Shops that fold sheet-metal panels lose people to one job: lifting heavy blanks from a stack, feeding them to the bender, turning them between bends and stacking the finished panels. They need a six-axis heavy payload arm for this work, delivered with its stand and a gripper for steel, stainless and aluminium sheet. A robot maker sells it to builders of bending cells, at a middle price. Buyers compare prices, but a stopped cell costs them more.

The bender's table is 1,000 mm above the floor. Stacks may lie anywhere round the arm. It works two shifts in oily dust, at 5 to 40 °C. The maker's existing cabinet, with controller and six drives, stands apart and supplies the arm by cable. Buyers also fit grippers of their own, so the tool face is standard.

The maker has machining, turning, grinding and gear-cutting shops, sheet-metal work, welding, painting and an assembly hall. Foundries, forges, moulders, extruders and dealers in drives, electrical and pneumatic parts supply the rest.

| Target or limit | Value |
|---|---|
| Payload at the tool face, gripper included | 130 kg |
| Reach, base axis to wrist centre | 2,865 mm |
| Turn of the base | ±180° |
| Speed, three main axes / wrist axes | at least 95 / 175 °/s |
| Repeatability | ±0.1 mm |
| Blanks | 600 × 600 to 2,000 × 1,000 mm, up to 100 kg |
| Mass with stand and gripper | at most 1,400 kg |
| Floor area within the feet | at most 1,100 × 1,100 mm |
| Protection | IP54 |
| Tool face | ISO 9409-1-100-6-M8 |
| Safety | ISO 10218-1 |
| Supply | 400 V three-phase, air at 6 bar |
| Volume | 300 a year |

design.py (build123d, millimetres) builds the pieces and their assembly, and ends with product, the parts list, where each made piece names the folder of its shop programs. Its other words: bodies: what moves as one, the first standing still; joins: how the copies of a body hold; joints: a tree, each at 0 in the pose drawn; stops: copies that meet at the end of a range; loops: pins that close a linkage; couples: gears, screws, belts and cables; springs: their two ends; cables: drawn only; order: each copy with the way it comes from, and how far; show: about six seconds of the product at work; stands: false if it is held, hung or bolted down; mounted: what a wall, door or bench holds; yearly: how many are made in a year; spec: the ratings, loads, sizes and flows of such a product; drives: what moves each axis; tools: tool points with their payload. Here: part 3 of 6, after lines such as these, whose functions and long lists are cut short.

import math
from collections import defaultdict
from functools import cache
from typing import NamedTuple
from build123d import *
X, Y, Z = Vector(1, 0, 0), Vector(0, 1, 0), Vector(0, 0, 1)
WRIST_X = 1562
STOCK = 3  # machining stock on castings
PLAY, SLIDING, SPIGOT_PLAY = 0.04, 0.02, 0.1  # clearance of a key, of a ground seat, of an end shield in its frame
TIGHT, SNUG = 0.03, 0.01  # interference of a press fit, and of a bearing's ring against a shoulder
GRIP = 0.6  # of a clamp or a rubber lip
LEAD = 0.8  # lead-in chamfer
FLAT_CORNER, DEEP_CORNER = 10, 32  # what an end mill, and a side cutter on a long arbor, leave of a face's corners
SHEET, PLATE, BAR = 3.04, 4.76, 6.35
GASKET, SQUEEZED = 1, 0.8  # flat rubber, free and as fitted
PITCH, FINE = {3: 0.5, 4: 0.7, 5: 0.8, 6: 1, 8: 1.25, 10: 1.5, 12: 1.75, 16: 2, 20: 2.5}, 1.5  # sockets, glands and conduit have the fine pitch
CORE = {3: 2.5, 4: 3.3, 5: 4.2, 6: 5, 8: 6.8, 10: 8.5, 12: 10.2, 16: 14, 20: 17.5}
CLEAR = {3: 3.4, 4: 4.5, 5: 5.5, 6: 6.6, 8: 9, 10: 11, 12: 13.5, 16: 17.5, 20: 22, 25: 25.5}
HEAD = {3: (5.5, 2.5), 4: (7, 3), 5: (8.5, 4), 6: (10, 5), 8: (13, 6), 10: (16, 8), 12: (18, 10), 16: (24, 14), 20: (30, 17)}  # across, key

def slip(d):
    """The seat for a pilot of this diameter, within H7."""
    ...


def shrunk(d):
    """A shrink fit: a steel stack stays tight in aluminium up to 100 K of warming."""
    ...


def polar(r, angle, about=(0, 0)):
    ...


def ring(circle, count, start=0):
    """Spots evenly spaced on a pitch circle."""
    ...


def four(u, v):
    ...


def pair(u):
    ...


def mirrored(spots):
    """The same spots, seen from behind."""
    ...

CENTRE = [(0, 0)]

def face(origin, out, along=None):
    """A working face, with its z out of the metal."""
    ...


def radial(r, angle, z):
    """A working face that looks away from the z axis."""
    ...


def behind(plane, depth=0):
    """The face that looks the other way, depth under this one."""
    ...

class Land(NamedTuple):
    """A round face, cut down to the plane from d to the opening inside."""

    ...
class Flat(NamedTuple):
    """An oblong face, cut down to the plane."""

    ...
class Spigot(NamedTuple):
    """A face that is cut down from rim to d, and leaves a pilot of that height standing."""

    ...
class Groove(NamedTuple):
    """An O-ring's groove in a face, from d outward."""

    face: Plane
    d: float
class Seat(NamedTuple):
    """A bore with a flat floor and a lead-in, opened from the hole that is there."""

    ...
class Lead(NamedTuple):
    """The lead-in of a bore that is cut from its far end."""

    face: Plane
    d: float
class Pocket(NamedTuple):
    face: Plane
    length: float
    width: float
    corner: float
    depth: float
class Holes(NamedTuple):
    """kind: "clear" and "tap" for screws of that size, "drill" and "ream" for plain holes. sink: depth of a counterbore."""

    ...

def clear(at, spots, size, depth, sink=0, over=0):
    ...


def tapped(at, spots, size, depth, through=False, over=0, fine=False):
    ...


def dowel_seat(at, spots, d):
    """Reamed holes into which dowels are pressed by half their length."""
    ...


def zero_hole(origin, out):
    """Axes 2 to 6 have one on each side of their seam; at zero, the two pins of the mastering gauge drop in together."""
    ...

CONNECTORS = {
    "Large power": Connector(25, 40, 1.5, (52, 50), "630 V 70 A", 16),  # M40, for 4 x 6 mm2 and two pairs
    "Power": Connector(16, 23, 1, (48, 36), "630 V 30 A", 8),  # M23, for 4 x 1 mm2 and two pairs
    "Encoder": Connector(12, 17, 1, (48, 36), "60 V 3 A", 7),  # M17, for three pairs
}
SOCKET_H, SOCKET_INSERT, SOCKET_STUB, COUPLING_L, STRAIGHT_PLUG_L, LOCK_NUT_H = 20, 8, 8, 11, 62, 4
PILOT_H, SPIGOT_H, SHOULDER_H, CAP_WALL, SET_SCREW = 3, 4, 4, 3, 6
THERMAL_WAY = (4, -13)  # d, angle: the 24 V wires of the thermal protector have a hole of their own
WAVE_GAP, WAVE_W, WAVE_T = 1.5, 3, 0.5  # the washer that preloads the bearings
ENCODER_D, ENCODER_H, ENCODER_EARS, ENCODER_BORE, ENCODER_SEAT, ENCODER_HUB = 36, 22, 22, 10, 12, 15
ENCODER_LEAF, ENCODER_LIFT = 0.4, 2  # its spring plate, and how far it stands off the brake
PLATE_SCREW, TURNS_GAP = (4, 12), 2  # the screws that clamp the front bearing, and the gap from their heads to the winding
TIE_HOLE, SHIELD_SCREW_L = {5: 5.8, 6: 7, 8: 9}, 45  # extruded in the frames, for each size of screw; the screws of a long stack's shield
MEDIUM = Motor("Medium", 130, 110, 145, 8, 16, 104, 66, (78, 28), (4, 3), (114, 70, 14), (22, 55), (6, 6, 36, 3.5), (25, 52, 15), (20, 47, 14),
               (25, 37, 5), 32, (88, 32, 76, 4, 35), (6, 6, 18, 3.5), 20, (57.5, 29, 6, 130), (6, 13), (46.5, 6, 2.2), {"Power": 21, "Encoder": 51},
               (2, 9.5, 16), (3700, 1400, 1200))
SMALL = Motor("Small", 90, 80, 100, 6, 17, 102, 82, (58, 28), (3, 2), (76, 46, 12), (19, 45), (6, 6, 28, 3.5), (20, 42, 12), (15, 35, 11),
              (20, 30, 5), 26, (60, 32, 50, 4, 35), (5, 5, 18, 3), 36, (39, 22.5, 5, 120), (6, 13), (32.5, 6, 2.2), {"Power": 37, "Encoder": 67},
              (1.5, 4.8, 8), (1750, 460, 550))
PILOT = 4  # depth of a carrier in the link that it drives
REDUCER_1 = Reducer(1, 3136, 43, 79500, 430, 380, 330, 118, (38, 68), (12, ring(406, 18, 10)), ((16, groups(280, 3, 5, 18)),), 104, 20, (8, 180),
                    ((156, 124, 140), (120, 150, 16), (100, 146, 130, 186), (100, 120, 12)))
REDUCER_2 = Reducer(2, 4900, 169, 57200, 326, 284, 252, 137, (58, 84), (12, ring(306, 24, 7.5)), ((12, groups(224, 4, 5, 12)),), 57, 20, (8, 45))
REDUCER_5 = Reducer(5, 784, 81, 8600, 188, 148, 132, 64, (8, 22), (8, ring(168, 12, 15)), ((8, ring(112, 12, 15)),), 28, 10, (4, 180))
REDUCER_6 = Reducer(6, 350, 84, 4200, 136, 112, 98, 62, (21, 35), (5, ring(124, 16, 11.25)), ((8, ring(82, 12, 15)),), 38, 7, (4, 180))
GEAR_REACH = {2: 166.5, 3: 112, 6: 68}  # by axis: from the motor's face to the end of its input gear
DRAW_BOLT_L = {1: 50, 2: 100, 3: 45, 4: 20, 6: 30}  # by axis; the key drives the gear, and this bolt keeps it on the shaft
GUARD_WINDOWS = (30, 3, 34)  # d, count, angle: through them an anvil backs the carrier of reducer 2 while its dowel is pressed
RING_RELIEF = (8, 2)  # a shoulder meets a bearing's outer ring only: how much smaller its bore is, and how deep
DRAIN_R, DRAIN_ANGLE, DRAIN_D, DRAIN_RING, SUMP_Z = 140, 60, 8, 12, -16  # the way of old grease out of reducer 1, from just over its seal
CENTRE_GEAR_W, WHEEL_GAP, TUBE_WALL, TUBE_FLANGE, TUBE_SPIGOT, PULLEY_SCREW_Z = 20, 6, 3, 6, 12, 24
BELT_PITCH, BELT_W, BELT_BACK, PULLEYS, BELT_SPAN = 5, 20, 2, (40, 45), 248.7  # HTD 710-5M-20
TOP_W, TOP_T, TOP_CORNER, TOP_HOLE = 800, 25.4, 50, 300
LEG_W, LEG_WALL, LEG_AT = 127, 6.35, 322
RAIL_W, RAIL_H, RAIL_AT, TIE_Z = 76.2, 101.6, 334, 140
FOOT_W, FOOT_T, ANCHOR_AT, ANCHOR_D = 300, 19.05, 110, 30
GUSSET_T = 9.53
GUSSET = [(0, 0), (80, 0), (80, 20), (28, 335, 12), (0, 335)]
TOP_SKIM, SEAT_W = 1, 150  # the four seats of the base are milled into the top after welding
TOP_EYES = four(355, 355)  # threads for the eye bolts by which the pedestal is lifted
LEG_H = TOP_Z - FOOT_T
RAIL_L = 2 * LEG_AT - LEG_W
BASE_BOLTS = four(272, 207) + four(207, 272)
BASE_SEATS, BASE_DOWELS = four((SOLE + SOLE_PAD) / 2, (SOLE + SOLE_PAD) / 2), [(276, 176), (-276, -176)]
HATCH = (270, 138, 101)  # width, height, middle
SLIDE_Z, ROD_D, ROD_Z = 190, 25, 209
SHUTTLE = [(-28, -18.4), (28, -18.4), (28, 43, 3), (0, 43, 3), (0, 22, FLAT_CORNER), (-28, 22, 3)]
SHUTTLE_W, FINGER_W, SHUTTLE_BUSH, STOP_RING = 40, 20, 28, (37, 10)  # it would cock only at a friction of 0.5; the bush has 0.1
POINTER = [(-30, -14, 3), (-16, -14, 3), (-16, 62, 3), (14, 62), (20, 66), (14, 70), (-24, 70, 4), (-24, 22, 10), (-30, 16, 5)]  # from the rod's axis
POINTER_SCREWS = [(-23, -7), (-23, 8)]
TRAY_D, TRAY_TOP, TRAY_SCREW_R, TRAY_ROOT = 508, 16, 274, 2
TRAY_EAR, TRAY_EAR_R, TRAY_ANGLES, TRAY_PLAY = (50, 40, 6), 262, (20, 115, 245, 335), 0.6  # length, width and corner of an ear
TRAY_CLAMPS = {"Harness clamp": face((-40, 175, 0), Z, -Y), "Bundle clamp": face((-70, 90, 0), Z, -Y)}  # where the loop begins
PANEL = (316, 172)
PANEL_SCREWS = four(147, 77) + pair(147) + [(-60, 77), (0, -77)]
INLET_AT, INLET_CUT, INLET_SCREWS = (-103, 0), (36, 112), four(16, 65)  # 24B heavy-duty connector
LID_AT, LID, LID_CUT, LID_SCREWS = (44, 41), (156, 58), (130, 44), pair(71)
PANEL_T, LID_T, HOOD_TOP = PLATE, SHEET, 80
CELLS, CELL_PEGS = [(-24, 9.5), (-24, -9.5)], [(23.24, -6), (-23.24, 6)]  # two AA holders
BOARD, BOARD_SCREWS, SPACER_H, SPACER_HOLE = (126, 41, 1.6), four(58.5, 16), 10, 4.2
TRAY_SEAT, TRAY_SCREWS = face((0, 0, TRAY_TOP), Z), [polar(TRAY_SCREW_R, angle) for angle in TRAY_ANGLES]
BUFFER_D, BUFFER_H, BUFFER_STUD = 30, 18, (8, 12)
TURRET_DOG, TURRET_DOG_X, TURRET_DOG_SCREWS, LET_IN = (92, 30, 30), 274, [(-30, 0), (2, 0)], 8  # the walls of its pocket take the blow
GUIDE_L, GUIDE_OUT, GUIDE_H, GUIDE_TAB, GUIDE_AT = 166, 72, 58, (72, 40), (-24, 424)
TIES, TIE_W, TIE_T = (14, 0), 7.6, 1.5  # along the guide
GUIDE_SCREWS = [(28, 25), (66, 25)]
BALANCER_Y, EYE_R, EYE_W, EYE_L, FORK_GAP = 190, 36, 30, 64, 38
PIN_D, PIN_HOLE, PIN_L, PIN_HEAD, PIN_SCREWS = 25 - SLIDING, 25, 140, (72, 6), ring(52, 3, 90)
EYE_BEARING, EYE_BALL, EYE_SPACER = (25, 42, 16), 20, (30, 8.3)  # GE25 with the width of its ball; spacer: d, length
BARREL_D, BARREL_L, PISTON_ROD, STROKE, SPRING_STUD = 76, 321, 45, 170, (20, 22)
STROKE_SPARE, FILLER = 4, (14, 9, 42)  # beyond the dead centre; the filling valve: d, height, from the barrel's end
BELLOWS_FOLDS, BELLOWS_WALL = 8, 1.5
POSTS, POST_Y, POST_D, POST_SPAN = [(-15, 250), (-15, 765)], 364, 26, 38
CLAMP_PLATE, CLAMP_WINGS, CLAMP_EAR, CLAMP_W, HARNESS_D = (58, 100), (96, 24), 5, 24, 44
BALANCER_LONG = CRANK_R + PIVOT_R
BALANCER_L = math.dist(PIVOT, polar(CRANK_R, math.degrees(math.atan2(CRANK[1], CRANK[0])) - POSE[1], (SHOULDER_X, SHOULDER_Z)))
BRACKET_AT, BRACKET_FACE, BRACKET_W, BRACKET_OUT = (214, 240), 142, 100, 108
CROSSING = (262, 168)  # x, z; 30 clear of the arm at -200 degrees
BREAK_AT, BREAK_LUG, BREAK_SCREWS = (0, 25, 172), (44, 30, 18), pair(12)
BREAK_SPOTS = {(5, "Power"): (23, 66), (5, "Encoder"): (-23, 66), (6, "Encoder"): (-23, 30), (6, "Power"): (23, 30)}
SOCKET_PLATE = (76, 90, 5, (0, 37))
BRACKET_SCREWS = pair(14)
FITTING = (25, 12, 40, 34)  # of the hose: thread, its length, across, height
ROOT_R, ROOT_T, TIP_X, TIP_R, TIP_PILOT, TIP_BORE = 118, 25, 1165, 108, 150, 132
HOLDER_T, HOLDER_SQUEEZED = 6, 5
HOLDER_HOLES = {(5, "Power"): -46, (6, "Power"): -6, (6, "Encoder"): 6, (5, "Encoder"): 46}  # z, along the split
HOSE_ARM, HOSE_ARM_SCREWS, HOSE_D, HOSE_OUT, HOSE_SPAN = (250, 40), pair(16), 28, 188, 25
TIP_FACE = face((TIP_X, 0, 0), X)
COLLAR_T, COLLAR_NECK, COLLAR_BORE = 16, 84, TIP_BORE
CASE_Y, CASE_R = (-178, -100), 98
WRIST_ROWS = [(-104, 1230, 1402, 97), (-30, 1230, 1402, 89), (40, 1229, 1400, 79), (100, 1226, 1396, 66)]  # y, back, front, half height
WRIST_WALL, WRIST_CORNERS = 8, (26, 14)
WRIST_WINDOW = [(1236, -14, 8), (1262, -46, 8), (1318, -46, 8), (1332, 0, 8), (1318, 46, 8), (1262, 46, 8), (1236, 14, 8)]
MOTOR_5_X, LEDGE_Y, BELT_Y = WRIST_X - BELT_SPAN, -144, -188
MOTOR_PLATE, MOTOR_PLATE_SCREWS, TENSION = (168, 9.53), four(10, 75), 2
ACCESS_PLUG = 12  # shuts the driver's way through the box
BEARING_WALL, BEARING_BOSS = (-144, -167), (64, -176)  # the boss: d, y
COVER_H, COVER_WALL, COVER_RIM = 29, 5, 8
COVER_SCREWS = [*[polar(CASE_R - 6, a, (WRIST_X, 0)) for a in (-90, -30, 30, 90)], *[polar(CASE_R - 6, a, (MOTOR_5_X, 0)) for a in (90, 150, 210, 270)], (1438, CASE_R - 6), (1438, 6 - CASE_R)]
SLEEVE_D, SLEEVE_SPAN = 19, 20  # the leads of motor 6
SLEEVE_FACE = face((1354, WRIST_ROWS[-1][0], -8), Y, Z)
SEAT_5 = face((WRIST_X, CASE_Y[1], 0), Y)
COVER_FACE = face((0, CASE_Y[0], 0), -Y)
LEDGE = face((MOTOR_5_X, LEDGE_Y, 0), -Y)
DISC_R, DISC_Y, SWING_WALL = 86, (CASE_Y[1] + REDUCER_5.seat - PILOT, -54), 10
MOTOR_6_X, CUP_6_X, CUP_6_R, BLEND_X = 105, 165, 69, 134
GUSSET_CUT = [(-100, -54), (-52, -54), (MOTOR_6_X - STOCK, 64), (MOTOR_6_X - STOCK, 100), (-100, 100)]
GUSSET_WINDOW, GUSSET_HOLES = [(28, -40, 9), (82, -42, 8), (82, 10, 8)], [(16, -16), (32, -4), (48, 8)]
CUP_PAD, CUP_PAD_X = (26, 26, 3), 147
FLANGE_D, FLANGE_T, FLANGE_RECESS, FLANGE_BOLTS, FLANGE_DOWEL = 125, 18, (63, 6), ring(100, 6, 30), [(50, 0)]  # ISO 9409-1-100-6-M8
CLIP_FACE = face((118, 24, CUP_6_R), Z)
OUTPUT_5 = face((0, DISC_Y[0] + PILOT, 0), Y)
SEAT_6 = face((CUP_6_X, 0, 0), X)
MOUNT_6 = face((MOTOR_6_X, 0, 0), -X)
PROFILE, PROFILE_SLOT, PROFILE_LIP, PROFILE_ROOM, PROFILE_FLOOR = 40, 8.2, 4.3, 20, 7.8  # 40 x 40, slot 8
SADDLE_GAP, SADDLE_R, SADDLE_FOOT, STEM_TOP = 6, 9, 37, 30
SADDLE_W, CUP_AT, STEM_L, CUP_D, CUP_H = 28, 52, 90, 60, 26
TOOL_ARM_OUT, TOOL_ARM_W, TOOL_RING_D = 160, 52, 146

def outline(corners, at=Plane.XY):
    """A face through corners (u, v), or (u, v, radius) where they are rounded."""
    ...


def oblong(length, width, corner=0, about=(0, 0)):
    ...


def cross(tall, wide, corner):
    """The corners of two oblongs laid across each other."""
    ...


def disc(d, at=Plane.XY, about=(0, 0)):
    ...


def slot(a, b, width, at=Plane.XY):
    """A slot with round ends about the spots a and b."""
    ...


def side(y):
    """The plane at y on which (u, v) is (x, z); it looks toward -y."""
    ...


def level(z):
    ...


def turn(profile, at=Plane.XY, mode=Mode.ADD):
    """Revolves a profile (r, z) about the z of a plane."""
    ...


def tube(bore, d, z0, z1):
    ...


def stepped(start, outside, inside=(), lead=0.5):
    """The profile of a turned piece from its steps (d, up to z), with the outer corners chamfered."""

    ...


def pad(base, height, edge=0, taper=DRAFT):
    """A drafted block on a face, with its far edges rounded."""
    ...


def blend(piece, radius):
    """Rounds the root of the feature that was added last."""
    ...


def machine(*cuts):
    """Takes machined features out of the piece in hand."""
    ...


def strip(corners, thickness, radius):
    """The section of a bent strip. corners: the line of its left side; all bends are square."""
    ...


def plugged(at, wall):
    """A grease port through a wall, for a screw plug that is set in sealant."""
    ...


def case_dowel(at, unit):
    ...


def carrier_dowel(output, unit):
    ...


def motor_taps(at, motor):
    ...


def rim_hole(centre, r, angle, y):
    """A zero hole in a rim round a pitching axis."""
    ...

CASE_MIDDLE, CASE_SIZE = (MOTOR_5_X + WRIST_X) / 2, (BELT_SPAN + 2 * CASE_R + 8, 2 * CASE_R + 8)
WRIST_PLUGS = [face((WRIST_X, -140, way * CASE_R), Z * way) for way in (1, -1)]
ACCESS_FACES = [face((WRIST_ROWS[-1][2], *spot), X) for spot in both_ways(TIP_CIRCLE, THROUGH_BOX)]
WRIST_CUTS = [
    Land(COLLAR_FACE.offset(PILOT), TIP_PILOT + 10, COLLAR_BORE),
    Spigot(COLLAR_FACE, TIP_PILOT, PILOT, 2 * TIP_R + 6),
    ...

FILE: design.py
WRIST_JIG = [
    tapped(LEDGE, MOTOR_PLATE_SCREWS, 6, 13),
    tapped(SLEEVE_FACE, pair(SLEEVE_SPAN), 5, WRIST_WALL, True),
    *[tapped(at, CENTRE, ACCESS_PLUG, 2 * WRIST_WALL, True, over=2) for at in ACCESS_FACES],
    *[Holes(behind(at, WRIST_ROWS[-1][2] - WRIST_ROWS[-1][1]), CENTRE, "drill", CORE[ACCESS_PLUG], 3 * WRIST_WALL, True, over=6) for at in ACCESS_FACES],
    *[plugged(at, CASE_R - REDUCER_5.body / 2 + 1) for at in WRIST_PLUGS],
    zero_hole((WRIST_X, CASE_Y[1] - 12, CASE_R), Z),
]


def case_outline(inset=0):
    """The oval of the belt case."""
    r = CASE_R - inset
    return oblong(BELT_SPAN + 2 * r, 2 * r, r, (CASE_MIDDLE, 0))


def wrist_section(y, back, front, half, wall=0):
    """Its corners are cut wide toward the forearm, nearly square toward the wrist."""
    back, front, half = back + wall, front - wall, half - wall
    cut, rise = WRIST_CORNERS[0] - 0.6 * wall, WRIST_CORNERS[1]
    upper = [(front - 2, half - rise, 6), (front - rise, half, 6), (back + cut, half, 10), (back + 2, half - cut, 10)]
    return outline([(front, 0), *upper, (back, 0), *[(x, -z, r) for x, z, r in upper[::-1]]], side(y))

@cache
def wrist_skin():
    with BuildPart() as skin:
        turn([(0, -PILOT - STOCK), (TIP_PILOT / 2 + STOCK, -PILOT - STOCK), (TIP_PILOT / 2 + STOCK, -STOCK), (TIP_R, -STOCK), (TIP_R, COLLAR_T + 1),
              (COLLAR_NECK, COLLAR_T + STOCK), (COLLAR_NECK + 1, 72, 10), (66, 100), (0, 100)], TIP_FACE)
        loft([wrist_section(*row) for row in WRIST_ROWS])
        blend(skin, 5)
        extrude(outline(case_outline(), side(CASE_Y[0] - STOCK)), CASE_Y[0] - STOCK - CASE_Y[1] + 1)
        turn(tube(0, 2 * CASE_R - 4, -4, STOCK), SEAT_5)
    return skin.part


@cache
def wrist_room():
    """The motor's room with its window, the neck and the belt's channel."""
    rows = [(LEDGE_Y + 20, WRIST_ROWS[0][1] + 14, WRIST_ROWS[0][2], 84), *WRIST_ROWS[1:-1], (WRIST_ROWS[-1][0] - WRIST_WALL, *WRIST_ROWS[-1][1:])]
    with BuildPart() as room:
        loft([wrist_section(*row, WRIST_WALL) for row in rows])
        extrude(outline(oblong(MEDIUM.side + 2 * TENSION + 2, MEDIUM.side + 4, 15), LEDGE.offset(-190)), 230)
        extrude(disc(MOTOR_PLATE[0] - 1, LEDGE.offset(STOCK)), 66)
        turn([(0, -20), (COLLAR_BORE / 2, -20), (COLLAR_BORE / 2, 20), (75, 32, 10), (75, 68), (56, 92), (0, 92)], TIP_FACE)
        extrude(outline(WRIST_WINDOW, side(WRIST_ROWS[-1][0] - 20)), -40)
        extrude(slot((MOTOR_5_X, 0), (WRIST_X, 0), 124, side(BEARING_WALL[1])), 35)
        extrude(outline(oblong(60, 150, 20, (1436, 0)), side(CASE_Y[1] - 11)), 90)
        turn(tube(0, REDUCER_5.body - 2 * STOCK, BEARING_WALL[0] - CASE_Y[1] + STOCK, 14), SEAT_5)
        extrude(disc(BEARING_BOSS[0], side(BEARING_WALL[1]), (WRIST_X, 0)), BEARING_WALL[1] - BEARING_BOSS[1] + STOCK, mode=Mode.SUBTRACT)
    return room.part


def make_wrist_housing():
    with BuildPart() as housing:
        add(wrist_skin())
        add(wrist_room(), mode=Mode.SUBTRACT)
        machine(*WRIST_CUTS, *WRIST_JIG)
    return housing.part


COVER_BOLTS = clear(COVER_FACE.offset(COVER_H), COVER_SCREWS, 5, COVER_H, sink=COVER_H - COVER_RIM + 1)
COVER_CUTS = [Flat(face((CASE_MIDDLE, CASE_Y[0], 0), Y), *CASE_SIZE), COVER_BOLTS]


@cache
def cover_skin():
    with BuildPart() as skin:
        add(pad(outline(case_outline(), side(CASE_Y[0] + STOCK)), COVER_RIM + STOCK, taper=2))
        loft([outline(case_outline(inset), side(CASE_Y[0] - height)) for inset, height in ((2, COVER_RIM), (24, COVER_H))])
    return skin.part


@cache
def cover_room():
    with BuildPart() as room:
        loft([outline(case_outline(inset), side(CASE_Y[0] - height)) for inset, height in ((12, -STOCK - 2), (13, 10), (25.5, COVER_H - COVER_WALL))], ruled=True)
    return room.part


COVER_GASKET_FLAT = (case_outline(0.5), GASKET, [(COVER_SCREWS, CLEAR[5])], [case_outline(12)])


def make_cover_gasket():
    return blank(*COVER_GASKET_FLAT)


HOLDER_SEAT = TIP_FACE.offset(-PILOT - HOLDER_SQUEEZED)


def make_lead_holder():
    """One half; the other is the same piece, turned over."""
    with BuildPart() as half:
        with BuildSketch():
            Circle(TIP_PILOT / 2)
            for (_, kind), z in HOLDER_HOLES.items():
                with Locations((0, z)):
                    Circle((CONNECTORS[kind].lead - GRIP) / 2, mode=Mode.SUBTRACT)
            split(bisect_by=Plane.YZ)
        extrude(amount=HOLDER_T)
    return half.part


def make_belt_cover():
    with BuildPart() as cover:
        add(cover_skin())
        add(cover_room(), mode=Mode.SUBTRACT)
        machine(*COVER_CUTS)
    return cover.part


# ================================================================ swing housing
DISC_SCREWS = clear(face((0, DISC_Y[1], 0), Y), REDUCER_5.taps[0][1], 8, DISC_Y[1] - DISC_Y[0] - PILOT, sink=9)
SWING_CUTS = [
    Flat(face((20, DISC_Y[0], 0), -Y), 2 * DISC_R + 50, 2 * DISC_R + 8),
    Seat(behind(OUTPUT_5, PILOT), slip(REDUCER_5.carrier), PILOT, 70),
    carrier_dowel(OUTPUT_5, REDUCER_5),
    DISC_SCREWS,
    Land(SEAT_6, 2 * CUP_6_R + 6, REDUCER_6.body - 2 * STOCK),
    Seat(SEAT_6, slip(REDUCER_6.body), 30, REDUCER_6.body - 2 * STOCK),
    tapped(SEAT_6, REDUCER_6.bolts[1], 5, 13),
    case_dowel(SEAT_6, REDUCER_6),
    Seat(behind(MOUNT_6, 27), slip(SMALL.pilot), 27, SMALL.pilot - 2 * STOCK, 0),
    Pocket(MOUNT_6.offset(STOCK), SMALL.side + 1, SMALL.side + 1, 10, STOCK),
    Lead(MOUNT_6, slip(SMALL.pilot)),
]
SWING_PLUGS = [face((BLEND_X + 7, way * (CUP_6_R - 0.5), 0), Y * way) for way in (1, -1)]
SWING_JIG = [
    motor_taps(MOUNT_6, SMALL),
    tapped(CLIP_FACE, CENTRE, 5, 9),
    *[plugged(at, CUP_6_R - REDUCER_6.body / 2 + 1) for at in SWING_PLUGS],
    Holes(level(DISC_R), GUSSET_HOLES, "drill", 5, 2 * SWING_WALL, True),
    rim_hole((0, 0), DISC_R, 90, sum(DISC_Y) / 2),
    zero_hole((CUP_6_X - 8, CUP_6_R - 0.5, 0), Y),
]


def swing_outline(wall, end):
    """The disc on axis 5, run out straight to the cup."""
    with BuildSketch() as sketch:
        Circle(DISC_R - wall)
        x, z = polar(DISC_R - wall, 80)
        Polygon((x, -z), (end, wall - CUP_6_R), (end, CUP_6_R - wall), (x, z), align=None)
    return sketch.face()


@cache
def swing_skin():
    square = MOTOR_6_X - STOCK
    with BuildPart() as skin:
        extrude(swing_outline(0, square).moved(side(DISC_Y[0] - STOCK).location), DISC_Y[0] - STOCK - CUP_6_R)
        extrude(outline(GUSSET_CUT), 100, both=True, mode=Mode.SUBTRACT)
        corners = [(DISC_Y[0] - STOCK, -CUP_6_R, 4), (CUP_6_R, -CUP_6_R, 24), (CUP_6_R, CUP_6_R, 24), (DISC_Y[0] - STOCK, CUP_6_R, 4)]
        with BuildPart() as blend:
            extrude(outline(corners, Plane.YZ.offset(square)), BLEND_X - square)
            turn([(0, square), (112, square), (112, square + 4), (CUP_6_R, BLEND_X), (0, BLEND_X)], face((0, 0, 0), X), Mode.INTERSECT)
        add(blend.part)
        turn(tube(0, 2 * CUP_6_R - 1, square + 2, CUP_6_X + STOCK), face((0, 0, 0), X))
        add(pad(outline(oblong(*CUP_PAD, (CUP_PAD_X, 0)), level(CUP_6_R - 3)), 5, 1, 5))
    return skin.part


@cache
def swing_room():
    with BuildPart() as room:
        extrude(swing_outline(SWING_WALL, MOTOR_6_X - STOCK).moved(side(DISC_Y[1]).location), -150)
        extrude(outline(GUSSET_WINDOW), 100, both=True)
        hole, pilot = SMALL.pilot / 2 - STOCK, REDUCER_6.body / 2 - STOCK
        turn([(0, 90), (hole, 90), (hole, MOTOR_6_X + 26), (pilot, MOTOR_6_X + 26, 3), (pilot, CUP_6_X + 15), (0, CUP_6_X + 15)], face((0, 0, 0), X))
        extrude(disc(70, side(DISC_Y[1] + 1)), 45)
    return room.part


def make_swing_housing():
    with BuildPart() as housing:
        add(swing_skin())
        add(swing_room(), mode=Mode.SUBTRACT)
        machine(*SWING_CUTS, *SWING_JIG)
    return housing.part


# ================================================================ pedestal
TOP_SEATS = [Pocket(face((*spot, TOP_T), Z), SEAT_W, SEAT_W, FLAT_CORNER, TOP_SKIM) for spot in BASE_SEATS]
TOP_HOLES = [tapped(level(TOP_T - TOP_SKIM), BASE_BOLTS, 20, TOP_T - TOP_SKIM, True), dowel_seat(level(TOP_T - TOP_SKIM), BASE_DOWELS, 12),
             tapped(level(TOP_T), TOP_EYES, 16, TOP_T, True)]
TOP_TOOLING = Holes(level(TOP_T), ring(440, 4), "drill", 8, TOP_T, True)  # they hold it on the mill


def top_plan():
    far, near = TOP_W / 2, TOP_W / 2 - TOP_CORNER
    return [tuple(Vector(c).rotate(Axis.Z, 90 * k))[:2] for k in range(4) for c in ((far, near), (near, far))]


TOP_FLAT = (top_plan(), TOP_T, [(CENTRE, TOP_HOLE)])


def make_pedestal_top():
    return with_holes(blank(*TOP_FLAT), TOP_TOOLING, *TOP_SEATS, *TOP_HOLES)


def box_tube(width, height, length):
    with BuildPart() as piece:
        with BuildSketch():
            RectangleRounded(width, height, 2 * LEG_WALL)
            RectangleRounded(width - 2 * LEG_WALL, height - 2 * LEG_WALL, LEG_WALL, mode=Mode.SUBTRACT)
        extrude(amount=length)
    return piece.part


def make_pedestal_leg():
    return box_tube(LEG_W, LEG_W, LEG_H)


def make_pedestal_rail():
    return box_tube(RAIL_W, RAIL_H, RAIL_L)


def make_pedestal_foot():
    return blank(oblong(FOOT_W, FOOT_W, 15), FOOT_T, [(four(ANCHOR_AT, ANCHOR_AT), ANCHOR_D)])


def make_pedestal_gusset():
    return blank(GUSSET, GUSSET_T)


# ================================================================ sheet pieces
def blank(plan, thickness, holes=(), windows=()):
    """A flat piece with round holes (spots, d) and windows."""
    with BuildPart() as piece:
        extrude(outline(plan), thickness)
        extrude([*(disc(d, about=spot) for spots, d in holes for spot in spots), *map(outline, windows)], thickness, mode=Mode.SUBTRACT)
    return piece.part


def about(centre, spots):
    return [(centre[0] + u, centre[1] + v) for u, v in spots]


PANEL_FLAT = (oblong(*PANEL, 6), PANEL_T, [(PANEL_SCREWS, CLEAR[6])], [oblong(*INLET_CUT, 3, INLET_AT), oblong(*LID_CUT, 2, LID_AT)])
PANEL_TAPS = tapped(level(PANEL_T), about(INLET_AT, INLET_SCREWS) + about(LID_AT, LID_SCREWS), 4, PANEL_T, True)
PANEL_GASKET_FLAT = (PANEL_FLAT[0], GASKET, PANEL_FLAT[2], [oblong(*HATCH[:2], 10)])
LID_GASKET_FLAT = (oblong(*LID, 4), GASKET, [(LID_SCREWS, CLEAR[4])], [oblong(*LID_CUT, 2)])
LID_FLAT = (oblong(*LID, 4), LID_T, [(LID_SCREWS, CLEAR[4])])
STANDOFF_HOLES = Holes(level(LID_T), BOARD_SCREWS, "ream", SPACER_HOLE, LID_T, True)
CLAMP_PLATE_FLAT = (cross(CLAMP_PLATE, CLAMP_WINGS, 5), SHEET, [(pair(POST_SPAN), CLEAR[8])])
HOSE_ARM_FLAT = (oblong(*HOSE_ARM, 6, (HOSE_ARM[0] / 2 - 28, 0)), BAR, [(HOSE_ARM_SCREWS, CLEAR[6])])
HOSE_ARM_TAPS = tapped(level(BAR), about((HOSE_OUT, 0), pair(HOSE_SPAN)), 6, BAR, True)
MOTOR_PLATE_FLAT = (oblong(MOTOR_PLATE[0], MOTOR_PLATE[0], MOTOR_PLATE[0] / 2), MOTOR_PLATE[1], [(CENTRE, MEDIUM.pilot + 0.6)],
                    [oblong(7 + 2 * TENSION, 7, 3.5, spot) for spot in MOTOR_PLATE_SCREWS])
MOTOR_PLATE_TAPS = tapped(level(MOTOR_PLATE[1]), MEDIUM.mounts, MEDIUM.screw, MOTOR_PLATE[1], True)


def with_holes(piece, *cuts):
    with BuildPart() as drilled:
        add(piece)
        machine(*cuts)
    return drilled.part


def make_connector_panel():
    return with_holes(blank(*PANEL_FLAT), PANEL_TAPS)


def make_panel_gasket():
    return blank(*PANEL_GASKET_FLAT)


def make_lid_gasket():
    return blank(*LID_GASKET_FLAT)


def make_battery_lid():
    return with_holes(blank(*LID_FLAT), STANDOFF_HOLES)


def make_battery_board():
    return blank(oblong(*BOARD[:2], 2), BOARD[2], [(BOARD_SCREWS, 3.2), *[(about(cell, CELL_PEGS), 2.64) for cell in CELLS]])


def make_clamp_plate():
    return blank(*CLAMP_PLATE_FLAT)


def make_hose_arm():
    return with_holes(blank(*HOSE_ARM_FLAT), HOSE_ARM_TAPS)


def make_socket_plate():
    """Each socket slides in from the side, with its lead and lock nut on it."""
    with BuildPart() as plate:
        add(blank(oblong(*SOCKET_PLATE), SHEET, [(BREAK_SCREWS, CLEAR[6])]))
        extrude([slot((u, v), (3 * u, v), CONNECTORS[kind].stub + 0.4) for (_, kind), (u, v) in BREAK_SPOTS.items()], SHEET, mode=Mode.SUBTRACT)
    return plate.part


def make_harness_tray():
    with BuildPart() as tray:
        with BuildSketch() as plan:
            Circle(TRAY_D / 2)
            with Locations([Rot(Z=angle) * Pos(TRAY_EAR_R, 0) for angle in TRAY_ANGLES]):
                RectangleRounded(*TRAY_EAR)
            fillet(plan.vertices().sort_by_distance((0, 0, 0))[: 2 * len(TRAY_ANGLES)], TRAY_ROOT)
            with Locations(TRAY_SCREWS):
                Circle(CLEAR[6] / 2, mode=Mode.SUBTRACT)
            for piece, at in TRAY_CLAMPS.items():
                _, span, size = SADDLES[piece]
                with Locations(at), Locations(pair(span)):
                    Circle(CLEAR[size] / 2, mode=Mode.SUBTRACT)
        extrude(amount=SHEET)
    return tray.part


POINTER_FLAT = (POINTER, PLATE, [(POINTER_SCREWS, CLEAR[5])])


def make_zero_pointer():
    return blank(*POINTER_FLAT)


def make_motor_plate():
    return with_holes(blank(*MOTOR_PLATE_FLAT), MOTOR_PLATE_TAPS)


# Bent pieces: the line of the outside, (along, out from the seat)
GUIDE_LINE = [(GUIDE_H, GUIDE_OUT), (0, GUIDE_OUT), (0, 0), (GUIDE_TAB[1], 0)]
BRACKET_U, BRACKET_V = CROSSING[0] - BRACKET_AT[0] + HARNESS_D / 2 + 4, BRACKET_AT[1] - CROSSING[1]  # the clamp's seat, from the screws
BRACKET_LINE = [(-26, 0), (BRACKET_U + PLATE, 0), (BRACKET_U + PLATE, BRACKET_OUT)]
BRACKET_SIDES = BRACKET_V - BRACKET_W / 2, BRACKET_V + BRACKET_W / 2
BRACKET_FOOT = [(BRACKET_U - 10, BRACKET_SIDES[0]), (36, -13, 8), (-26, -13, 5), (-26, 13, 5), (10, 13, 10), (40, 44, 10), (40, BRACKET_SIDES[1], 5)]
BRACKET_CLAMP = face((BRACKET_U, BRACKET_V, BRACKET_OUT - 14), -X)
SADDLE_HALF, SADDLE_END = PROFILE / 2 + SADDLE_GAP + BAR, CUP_AT + 14
STEM_HOLES = clear(level(SADDLE_FOOT), pair(CUP_AT), 12, BAR)
GUIDE_RELIEF, GUIDE_ACCESS = 8, 15  # beside the tab; holes for the driver
TIE_SLOTS = [oblong(TIE_W + 1.4, SHEET + 0.2, 1, (x, GUIDE_H - HARNESS_D + GRIP - TIE_T / 2)) for x in TIES]


def make_harness_guide():
    with BuildPart() as guide:
        extrude(outline(strip(GUIDE_LINE[::-1], SHEET, SHEET), Plane.YZ), GUIDE_L / 2, both=True)
        extrude(outline([(GUIDE_L / 2 - GUIDE_TAB[0], -5), (-GUIDE_L, -5), (-GUIDE_L, 80), (GUIDE_L / 2 - GUIDE_TAB[0], 80)]), GUIDE_RELIEF, mode=Mode.SUBTRACT)
        extrude([outline(opening, level(GUIDE_OUT)) for opening in TIE_SLOTS], -SHEET, mode=Mode.SUBTRACT)
        machine(clear(level(SHEET), GUIDE_SCREWS, 8, SHEET), Holes(level(GUIDE_OUT), GUIDE_SCREWS, "drill", GUIDE_ACCESS, SHEET, True))
    return guide.part


def make_harness_bracket():
    with BuildPart() as bracket:
        extrude(outline(strip(BRACKET_LINE[::-1], PLATE, PLATE), Plane.XZ), 2 * BRACKET_W, both=True)
        extrude(outline([*BRACKET_FOOT, *[(BRACKET_U + 10, v) for v in BRACKET_SIDES[::-1]]]), BRACKET_OUT, mode=Mode.INTERSECT)
        machine(clear(level(PLATE), BRACKET_SCREWS, 6, PLATE), clear(BRACKET_CLAMP, pair(POST_SPAN), 8, PLATE))
    return bracket.part


def make_tool_hose_bracket():
    """The ring under the spacer, with an arm for the hose's fitting."""
    with BuildPart() as bracket:
        extrude([disc(TOOL_RING_D), slot((0, 0), (TOOL_ARM_OUT, 0), TOOL_ARM_W)], PLATE)
        top = level(PLATE)
        machine(Holes(top, CENTRE, "drill", FLANGE_RECESS[0] + 1, PLATE, True), clear(top, FLANGE_BOLTS + FLANGE_DOWEL, 8, PLATE), clear(top, [(TOOL_ARM_OUT, 0)], FITTING[0], PLATE))
    return bracket.part


def make_cup_saddle():
    """A hat that sits over a rail; z = 0 is the rail's top."""
    half, end, foot = SADDLE_HALF, SADDLE_END, SADDLE_FOOT - BAR
    with BuildPart() as saddle:
        extrude(outline(strip([(end, foot), (half, foot), (half, -BAR), (-half, -BAR), (-half, foot), (-end, foot)], BAR, SADDLE_R), Plane.XZ), SADDLE_W / 2, both=True)
        machine(clear(level(0), CENTRE, 6, BAR), STEM_HOLES)
    return saddle.part


# ================================================================ stops, balancer
TURRET_DOG_BOLTS = clear(level(TURRET_DOG[2]), TURRET_DOG_SCREWS, 12, TURRET_DOG[2], sink=13)
FINGER_AT = (14, SHUTTLE[4][1] + 15)
SHUTTLE_CUTS = [Seat(level(SHUTTLE_W), SHUTTLE_BUSH - TIGHT, SHUTTLE_W + 0.5),
                *[Pocket(face((*FINGER_AT, z), way), 64, 30, FLAT_CORNER, (SHUTTLE_W - FINGER_W) / 2) for z, way in ((SHUTTLE_W, Z), (0, -Z))]]
EYE_PLAN = [(EYE_L, -EYE_W / 2 - 3), (EYE_L, EYE_W / 2 + 3), (EYE_R - 12, EYE_R, EYE_R), (-EYE_R, EYE_R, EYE_R), (-EYE_R, -EYE_R, EYE_R), (EYE_R - 12, -EYE_R, EYE_R)]
EYE_CUTS = [Seat(level(EYE_W), EYE_BEARING[1] - TIGHT, (EYE_W + EYE_BEARING[2]) / 2), Seat(level((EYE_W - EYE_BEARING[2]) / 2), EYE_BEARING[1] - 5, 8, lead=0),
            tapped(face((EYE_L, 0, EYE_W / 2), X), CENTRE, SPRING_STUD[0], SPRING_STUD[1] + 4)]
PIN = stepped(-PIN_L, [(PIN_D, 0), (PIN_HEAD[0], PIN_HEAD[1])], lead=1)
PIN_BOLTS = clear(level(PIN_HEAD[1]), PIN_SCREWS, 6, PIN_HEAD[1])


def block(plan, height, *cuts):
    with BuildPart() as piece:
        extrude(outline(plan), height)
        machine(*cuts)
    return piece.part


def turned(profile, *cuts):
    with BuildPart() as piece:
        turn(profile)
        machine(*cuts)
    return piece.part


def make_turret_dog():
    return block(oblong(*TURRET_DOG[:2], 5), TURRET_DOG[2], TURRET_DOG_BOLTS)


def make_stop_shuttle():
    return block(SHUTTLE, SHUTTLE_W, *SHUTTLE_CUTS)


def make_shuttle_bush():
    return turned(stepped(0, [(SHUTTLE_BUSH, SHUTTLE_W)], [(ROD_D + PLAY, SHUTTLE_W)], 0.4))


def make_balancer_eye():
    return block(EYE_PLAN, EYE_W, *EYE_CUTS)


def make_balancer_pin():
    return turned(PIN, PIN_BOLTS)


BALANCER_SPACER = stepped(0, [EYE_SPACER], [(EYE_BEARING[0] + 0.2, EYE_SPACER[1])], 0)


def make_balancer_spacer():
    return turned(BALANCER_SPACER)


PISTON_AT = EYE_L + BARREL_L - 20  # the piston's stop, from the arm's pin
FILLER_FACE = face((0, 1 - BARREL_D / 2, EYE_L + BARREL_L - FILLER[2]), -Y)


def make_gas_spring_barrel():
    """z runs from the arm's pin to the turret's."""
    end, stud = EYE_L + BARREL_L, SPRING_STUD
    inside = [(0, PISTON_AT - STROKE - 20), (BARREL_D - 16, PISTON_AT), (PISTON_ROD + 0.1, end)]
    return turned(stepped(EYE_L - stud[1], [(stud[0], EYE_L), (BARREL_D, end - 14), (BARREL_D - 6, end)], inside, 1), Land(FILLER_FACE, FILLER[0] + 2))


def make_gas_spring_rod():
    """z runs from the turret's pin to the arm's."""
    piston = BALANCER_LONG - PISTON_AT + STROKE_SPARE
    return turned(stepped(EYE_L - SPRING_STUD[1], [(SPRING_STUD[0], EYE_L), (PISTON_ROD, piston), (BARREL_D - 16.1, piston + 18)], lead=1))


def make_gas_spring_valve():
    """Under its screw cap."""
    return turned(stepped(0, [(FILLER[0], 3), (FILLER[0] - 3, FILLER[1])]))


def make_bellows():
    start, end = EYE_L + BARREL_L - 13, BALANCER_L - EYE_L - 1
    step = (end - start - 26) / BELLOWS_FOLDS / 2
    folds = [(BARREL_D / 2 - 3 - 7 * (k % 2), start + 14 + k * step) for k in range(2 * BELLOWS_FOLDS)]
    neck, cuff = (BARREL_D - 6 - GRIP) / 2, (PISTON_ROD - GRIP) / 2
    inside = [(neck, start), (neck, start + 12), *folds, (cuff, end - 10), (cuff, end)]
    breather = Holes(face((0, -folds[2][0] - 2, folds[2][1]), -Y), CENTRE, "drill", 2, 5, True)
    return turned([*inside, *[(r + BELLOWS_WALL, z) for r, z in inside[::-1]]], breather)


def make_bellows_clamp():
    return turned(tube(BARREL_D - 6 + 2 * BELLOWS_WALL - 1.5 * GRIP, BARREL_D, 0, 9))


def make_buffer():
    return turned(stepped(-BUFFER_STUD[1], [(BUFFER_STUD[0], 0), (BUFFER_D, BUFFER_H)], lead=1.5))


def make_stop_ring():
    return turned(tube(ROD_D - GRIP, STOP_RING[0], 0, STOP_RING[1]))


# ================================================================ servo motors
def frame_plan(m, fins):
    """The frame's section: a square whose corners are notched for the mounting screws, with grooves between the fins."""
    half, at = m.side / 2, m.mounts[0][0]
    notch = HEAD[m.screw][0] / 2 + 1.3
    width, depth = m.fins
    grooves = [p for k in range(-2, 3) for y in [2.2 * width * k] for p in ((half, y - width / 2), (half - depth, y - width / 2), (half - depth, y + width / 2), (half, y + width / 2))]
    quarter = [*(grooves if fins else []), (half, at - notch, 2), (at - notch, at - notch, notch), (at - notch, half, 2)]
    return [(*(round(n, 3) for n in tuple(Vector(c[:2]).rotate(Axis.Z, 90 * k))[:2]), *c[2:]) for k in range(4) for c in quarter]


def flange_plan(m):
    return oblong(m.side, m.side, round(m.side / 2 - m.mounts[0][0]))


def frame_groove(m, at):
    """For the O-ring at an end of the frame; the tie screws pass outside it."""
    return Groove(at, m.stator[0] - SPIGOT_PLAY)

def flange_cuts(m):
    rear = behind(level(-m.flange))
    seat, tie = rear.offset(SPIGOT_H), m.tie[2]
    return [
        Spigot(rear, m.stator[0] - SPIGOT_PLAY, SPIGOT_H, 1.45 * m.side),
        frame_groove(m, rear),
        Seat(seat, m.front[1] - SNUG, m.front[2] - TIGHT),
        Seat(seat.offset(TIGHT - m.front[2]), m.seal[1], m.seal[2] + 0.5 + TIGHT, lead=0.5),
        Holes(seat, CENTRE, "drill", m.front[0] + 2, m.flange + SPIGOT_H + PILOT_H, True),
        tapped(seat, m.plate_screws, PLATE_SCREW[0], PLATE_SCREW[1] - 1),  # blind, so the face toward the grease stays closed
        clear(rear, m.mounts, m.screw, m.flange),
        Spigot(level(0), m.pilot, PILOT_H, 1.45 * m.side),
        Groove(level(0), m.pilot),
        tapped(rear, m.ties, tie, m.flange, True) if m.flange < 3 * tie else tapped(rear, m.ties, tie, m.tie_grip + 1.6 * PITCH[tie]),
    ]


def plate_bolts(m):
    """They go in from the motor's inside."""
    return clear(behind(level(-m.flange - SPIGOT_H - SHEET)), m.plate_screws, PLATE_SCREW[0], SHEET)


def plate_flat(m):
    """The plate that clamps the front bearing's outer ring against its shoulder, so that it stays fixed when the flange is warm."""
    bore, d, _ = m.front
    return oblong(d + 24, d + 24, d / 2 + 12), SHEET, [(CENTRE, d - (d - bore) // 4), (mirrored(m.plate_screws), CLEAR[PLATE_SCREW[0]])]


def bearing_plate(m):
    return blank(*plate_flat(m))


def motor_flange(m):
    with BuildPart() as flange:
        extrude(outline(flange_plan(m), level(PILOT_H)), -PILOT_H - m.flange - SPIGOT_H)
        machine(*flange_cuts(m))
    return flange.part


def frame_bore(m):
    r = m.stator[0] / 2
    return [(r + LEAD, m.joint), (r, m.joint + LEAD), (r, -m.flange - LEAD), (r + LEAD, -m.flange)]


def frame_ties(m):
    """Those of a long stack."""
    grip = m.tie[3] - m.tie_grip
    return clear(behind(level(-m.flange - grip)), m.ties, m.tie[2], grip)


def frame_cuts(m):
    """A long stack's frame has threads for the shield, and wells for the ties' heads, narrow enough to leave the O-ring its land."""
    if not m.long_stack:
        return []
    size = m.tie[2]
    wells = [Seat(face((*spot, m.joint), -Z), HEAD[size][0] + 0.5, m.frame - frame_ties(m).depth, TIE_HOLE[size], 0) for spot in m.ties]
    return [*wells, tapped(behind(level(m.joint)), m.shield_ties, size, m.tie_grip + 2)]


def motor_frame(m):
    with BuildPart() as frame:
        extrude(outline(frame_plan(m, True), level(m.joint)), m.frame)
        turn([(0, m.joint), *frame_bore(m), (0, -m.flange)], mode=Mode.SUBTRACT)
        machine(Holes(level(-m.flange), m.ties, "drill", TIE_HOLE[m.tie[2]], m.frame, True), *frame_cuts(m))
    return frame.part


def shield_bore(m):
    """The brake's well, the way for the shaft and the seat in which the rear bearing slides."""
    top, r = m.joint + SPIGOT_H, (m.rear[1] + SLIDING) / 2
    floor, seat = m.joint - m.floor, top - m.rear[2] - WAVE_GAP
    return [(m.well / 2 + 0.5, m.end), (m.well / 2, m.end + 0.5), (m.well / 2, floor), (r - 4, floor), (r - 4, seat), (r, seat), (r, top - 0.5), (r + 0.5, top)]


def cap_face(m):
    return behind(level(m.end - SQUEEZED))


def socket_faces(m):
    if m.rear_entry:
        return {kind: Plane(cap_face(m).location * Pos(*spot, m.rim)) for kind, spot in m.sockets.items()}
    return {kind: face((m.side / 2, 0, m.joint - z), X) for kind, z in m.sockets.items()}


def tie_screws(m):
    spanned = m.shield if m.long_stack else m.shield + m.frame
    return clear(behind(level(m.end)), m.shield_ties, m.tie[2], m.shield, sink=spanned + m.tie_grip - m.shield_tie_length)


def shield_cuts(m):
    rear, floor, front = behind(level(m.end)), behind(level(m.joint - m.floor)), level(m.joint + SPIGOT_H)
    r, hole, _ = m.lead_way
    return [
        tie_screws(m),
        tapped(rear, m.cap_screws, 4, 10),
        tapped(floor, ring(m.brake[2], 3, 60), m.brake[3], 2 * m.brake[3] + 2),
        Holes(front, [(r, 0)], "drill", hole, SPIGOT_H + m.floor + hole / 2, True),
        Holes(front, [m.thermal_way], "drill", THERMAL_WAY[0], SPIGOT_H + m.floor, True),
        *[tapped(at, CENTRE, CONNECTORS[kind].stub, (m.side - m.well) / 2 + 2, True, fine=True) for kind, at in socket_faces(m).items() if not m.rear_entry],
    ]


def motor_shield(m):
    with BuildPart() as shield:
        extrude(outline(frame_plan(m, False), level(m.end)), m.shield + SPIGOT_H)
        turn([(0, m.end), *shield_bore(m), (0, m.joint + SPIGOT_H)], mode=Mode.SUBTRACT)
        machine(Spigot(level(m.joint), m.stator[0] - SPIGOT_PLAY, SPIGOT_H, 1.45 * m.side), frame_groove(m, level(m.joint)), *shield_cuts(m))
    return shield.part


def cap_profile(m):
    """z runs rearward from the shield."""
    d, length = m.cap
    return stepped(0, [(m.well + 17, m.rim), (d, length)], [(d - 2 * CAP_WALL, length - CAP_WALL), (0, length)], 1)


def cap_bolts(m):
    return clear(level(m.rim), m.cap_screws, 4, m.rim)


def cap_cuts(m):
    return [cap_bolts(m), *[tapped(level(m.rim), [spot], CONNECTORS[kind].stub, m.rim, True, fine=True) for kind, spot in m.sockets.items() if m.rear_entry]]


def motor_cap(m):
    return turned(cap_profile(m), *cap_cuts(m))


def cap_gasket(m):
    d = m.well + 17
    return blank(oblong(d, d, d / 2), GASKET, [(CENTRE, m.well), (m.cap_screws, CLEAR[4])])


def encoder_z(m):
    return m.joint - m.floor - m.brake[1]


def shaft_steps(m):
    """Seats of encoder, brake hub, rear bearing, rotor, front bearing and gear, with the shoulders between."""
    front, rear = -m.flange - SPIGOT_H, m.joint + SPIGOT_H
    return [(ENCODER_BORE - SLIDING, encoder_z(m) + 1), (m.brake_end.shaft[0] + SNUG, rear - m.rear[2] - 1), (m.rear[0] + SNUG, rear), (m.rear[0] + 6, rear + m.stator[2]),
            (shrunk(m.core), front - m.stator[2] - 4), (m.core + 6, front - 4), (m.front[0] + 5.5, front), (m.front[0] + SNUG, SHOULDER_H), (m.shaft[0] - SLIDING, m.shaft[1])]


def shaft_profile(m):
    return stepped(encoder_z(m) - ENCODER_SEAT, shaft_steps(m), lead=0.3)


def shaft_thread(m):
    """Takes the screw that draws the encoder's hub onto the rear end."""
    return tapped(behind(level(encoder_z(m) - ENCODER_SEAT)), CENTRE, 4, 12)


def nose_thread(m):
    """Takes the draw bolt."""
    size, grip = m.draw
    return tapped(level(m.shaft[1]), CENTRE, size, grip + 3)


def keyway(m, z=None):
    return Pocket(face((m.shaft[0] / 2, 0, z or m.key_z), X, Z), m.key[2], m.key[0], m.key[0] / 2, m.key[3])


def brake_keyway(m):
    return keyway(m.brake_end, m.joint - m.floor - (1 + m.brake_end.shaft[1]) / 2)


def motor_shaft(m):
    return turned(shaft_profile(m), keyway(m), brake_keyway(m), shaft_thread(m), nose_thread(m))


def wave_washer(m):
    r, swing = m.rear[1] / 2 - 0.3 - WAVE_W / 2, (WAVE_GAP + 0.3 - WAVE_T) / 2
    height = lambda angle: WAVE_GAP / 2 + swing * math.cos(math.radians(3 * angle))
    section = lambda angle: outline(oblong(WAVE_W, WAVE_T, 0, (r, height(angle))), Plane.XZ.rotated((0, 0, angle)))
    with BuildPart() as washer:
        for start in (0, 120, 240):
            loft([section(start + 10 * k) for k in range(13)])
    return washer.part


def stator(m):
    """Laminations with the winding's end turns."""
    d, bore, turns = shrunk(m.stator[0]), *m.stator[1:]
    z0, z1 = m.joint + SPIGOT_H + 4, -m.flange - SPIGOT_H - 4
    a, b, front = bore / 2 + 3, d / 2 - 4, z1 - SHEET - TURNS_GAP
    return turned([(a, z0, 3), (b, z0, 3), (b, z0 + turns), (d / 2, z0 + turns), (d / 2, z1 - turns), (b, z1 - turns), (b, front, 3), (a, front, 3),
                   (a, z1 - turns), (bore / 2, z1 - turns), (bore / 2, z0 + turns), (a, z0 + turns)])


def rotor(m):
    """Laminations with ten magnets."""
    z0, z1, d = m.joint + SPIGOT_H + 4 + m.stator[2], -m.flange - SPIGOT_H - 4 - m.stator[2], m.stator[1] - 1.6
    with BuildPart() as stack:
        with BuildSketch(level(z0)):
            Circle(d / 2)
            with PolarLocations(d / 2, 10):
                Rectangle(6, d / 25, mode=Mode.SUBTRACT)
            Circle(m.core / 2, mode=Mode.SUBTRACT)
        extrude(amount=z1 - z0)
    return stack.part


def brake_bolts(m):
    return clear(level(m.brake[1]), ring(m.brake[2], 3, 60), m.brake[3], m.brake[1], sink=m.brake[3] + 1)


def brake_taps(m):
    return tapped(level(m.brake[1]), [(0, ENCODER_EARS), (0, -ENCODER_EARS)], 3, 8)


def brake_body(m):
    """Coil, springs and armature; z runs rearward from the shield's floor."""
    bore, end = m.brake_end.shaft
    return turned(stepped(0, [m.brake[:2]], [(bore + 16, 4), (m.brake[2] - 9, 9), (bore + 16, end + 1), (bore + 2, m.brake[1])], 0), brake_bolts(m), brake_taps(m))


def brake_disc(m):
    bore, end = m.brake_end.shaft
    with BuildPart() as hub:
        turn(stepped(1, [(bore + 14, 4.3), (m.brake[2] - 11, 8.7), (bore + 14, end)], [(bore, end)], 0))
        hub_keyway(m.brake_end, 1, end)
    return hub.part


ENCODER_BOLTS = clear(level(ENCODER_LEAF), [(0, ENCODER_EARS), (0, -ENCODER_EARS)], 3, ENCODER_LEAF)
ENCODER_CENTRE = clear(level(ENCODER_HUB), CENTRE, 4, ENCODER_HUB - ENCODER_SEAT)


def make_encoder():
    """It rides on its hub, so the motor's shaft centres it, and a leaf with two ears only keeps it from turning."""
    r, top = ENCODER_D / 2 - 1, ENCODER_LIFT - ENCODER_LEAF
    with BuildPart() as encoder:
        turn([(12, top), (r - ENCODER_LEAF, top), (r - ENCODER_LEAF, 0), (ENCODER_EARS + 4, 0), (ENCODER_EARS + 4, ENCODER_LEAF), (r, ENCODER_LEAF), (r, ENCODER_LIFT), (12, ENCODER_LIFT)])
        extrude([outline(oblong(20, 30, 0, spot)) for spot in pair(r + 7)], ENCODER_LIFT, mode=Mode.SUBTRACT)
        machine(ENCODER_BOLTS)
        turn(stepped(ENCODER_LIFT, [(ENCODER_D, ENCODER_H)], [(16 + PLAY, 7), (ENCODER_D - 4, ENCODER_H - 4), (9, ENCODER_H)], 0))
    return encoder.part


def make_encoder_disc():
    return turned(stepped(1, [(16, 7.5), (ENCODER_D - 6, 9), (16, ENCODER_HUB)], [(ENCODER_BORE, ENCODER_SEAT), (CLEAR[4], ENCODER_HUB)], 0))


def socket(kind):
    stub, coupling, *_ = CONNECTORS[kind]
    with BuildPart() as shell:
        add(nut(stub, coupling + 1, LOCK_NUT_H))
        turn(stepped(-SOCKET_STUB, [(stub, LOCK_NUT_H), (coupling + 4, SOCKET_H - COUPLING_L - 1), (coupling, SOCKET_H)], [(stub - 5, SOCKET_INSERT), (0, SOCKET_H)]))
    return shell.part


def plug_body(d, collar, end):
    """A keyed plug; its coupling nut reaches up to the collar."""
    return stepped(SOCKET_H - COUPLING_L, [(d + 5, collar), (d + 1, end)], [(d, SOCKET_H + 0.5), (0, end)], 1)


def plug(kind, outlet=None):
    """An angled plug; the lead leaves along x."""
    d, (height, length) = CONNECTORS[kind].coupling, outlet or CONNECTORS[kind].outlet
    with BuildPart() as shell:
        turn(plug_body(d, height - d / 2 - 1.5, height + d / 2 + 1.5))
        turn(stepped(0, [(d - 2, length - 12), (d + 1, length)], lead=1.5), face((0, 0, height), X))
    return shell.part


def straight_plug(kind):
    return turned(plug_body(CONNECTORS[kind].coupling, SOCKET_H + 10, STRAIGHT_PLUG_L))


def lock_nut(kind):
    stub = CONNECTORS[kind].stub
    return nut(stub, stub + 6, LOCK_NUT_H)


def key(m):
    return block(oblong(m.key[2], m.key[0] + 2 * SNUG, m.key[0] / 2), m.key[1])


# ================================================================ reducers and gears
def tap_depth(size):
    return min(2 * size + 3, 33)


def bearing_levels(unit):
    """Where the two main bearings begin."""
    return -tap_depth(max(size for size, _ in unit.taps)) - 2 - unit.ball, 11 - unit.length


def case_bolts(unit):
    size, spots = unit.bolts
    near, far = unit.flange
    return tapped(behind(level(-far)), spots, size, far - near, True) if unit is REDUCER_5 else clear(level(-near), spots, size, far - near)


def reducer_case(unit):
    """The pin ring with its flange."""
    (near, far), (upper, lower), end = unit.flange, bearing_levels(unit), 7 - unit.length
    outside = [(unit.body, -far), (unit.d, -near), (unit.body, -PILOT - 2)]
    inside = [(unit.carrier + 6, lower + unit.ball), (unit.carrier - unit.ball, upper), (unit.carrier + 6, -PILOT - 2)]
    windows = []
    if unit is REDUCER_2:  # a guard plate lies over the planets
        end, inside = -unit.length - 4, [(unit.bore - 10, -unit.length - 0.5), *inside]
        d, count, angle = GUARD_WINDOWS
        windows = [Holes(behind(level(end)), ring(2 * math.hypot(*unit.carrier_dowel[0]), count, angle), "drill", d, -end - unit.length, True)]
    return turned(stepped(end, outside, inside), *windows, Groove(behind(level(-far)), unit.body), case_bolts(unit), dowel_seat(behind(level(-far)), unit.case_dowel, unit.dowel[0]))


def carrier_taps(unit):
    taps = [tapped(level(0), spots, size, tap_depth(size)) for size, spots in unit.taps]
    return taps + ([tapped(level(0), ring(unit.hollow[2][2], 4, 45), 6, 13)] if unit.hollow else [])


def face_ring(unit):
    """The bore of the O-ring in the carrier's face, where the grease could get out there."""
    return unit.bore + 5 if unit.hollow else 130 if unit is REDUCER_2 else 0


DRAIN_MOUTH = face((*polar(DRAIN_R, DRAIN_ANGLE), 0), Z)
CARRIER_DRAIN = [
    Holes(DRAIN_MOUTH, CENTRE, "drill", DRAIN_D, REDUCER_1.length, True),
    Holes(radial(REDUCER_1.carrier / 2, DRAIN_ANGLE, SUMP_Z), CENTRE, "drill", DRAIN_D - 1, REDUCER_1.carrier / 2 - DRAIN_R, True),
    Groove(DRAIN_MOUTH, DRAIN_RING),
]


def reducer_carrier(unit):
    upper, lower = bearing_levels(unit)
    outside = [(unit.carrier, lower - 0.05), (unit.carrier - unit.ball - 1, upper + unit.ball + 0.05), (unit.carrier, 0)]
    inside = [(unit.bore, 0)] if face_ring(unit) else [(unit.bore, -14), (0, 0)]
    if unit.hollow:  # an H7 seat slides over the centre gear's bearing as the reducer is set down
        (gear, *_), bearing, *_ = unit.hollow
        inside = [(gear + 2, CENTRE_GEAR_W - unit.length), (bearing[1] + SLIDING, CENTRE_GEAR_W + bearing[2] + 0.1 - unit.length), (bearing[1] - RING_RELIEF[0], CENTRE_GEAR_W + bearing[2] + 3 - unit.length), *inside]
    groove = [Groove(level(0), face_ring(unit))] if face_ring(unit) else []
    drain = CARRIER_DRAIN if unit is REDUCER_1 else []
    return turned(stepped(-unit.length, outside, inside), *carrier_taps(unit), *groove, *drain, dowel_seat(level(0), unit.carrier_dowel, unit.dowel[0]))


def main_bearing(unit):
    return turned(tube(unit.carrier - unit.ball - 0.9, unit.carrier + 6, 0, unit.ball))


def output_seal(unit):
    return turned(tube(unit.carrier - 0.8, unit.carrier + 6, -11, -PILOT - 2))


def hub_keyway(m, z0, z1):
    extrude(outline(oblong(m.key_top, m.key[0] + PLAY, 0, (m.key_top / 2 + 0.1, 0)), level(z0)), z1 - z0, mode=Mode.SUBTRACT)


def draw_seat(m, unit):
    """Where the draw bolt's head bears, from the motor's face."""
    return m.shaft[1] - m.draw[1] + DRAW_BOLT_L[unit.axis]


def input_gear(m, unit):
    """It is drawn against the end of the motor's shaft, and ends among the reducer's planets."""
    (d, end), reach = m.shaft, GEAR_REACH[unit.axis]
    with BuildPart() as gear:
        turn(stepped(SHOULDER_H + 1, [(m.hub, end + 6), (d, reach - 14), (unit.bore - 2, reach)], [(d, end), (0, reach)]))
        hub_keyway(m, SHOULDER_H, end)
        machine(clear(level(reach), CENTRE, m.draw[0], reach - end, sink=reach - draw_seat(m, unit)))
    return gear.part
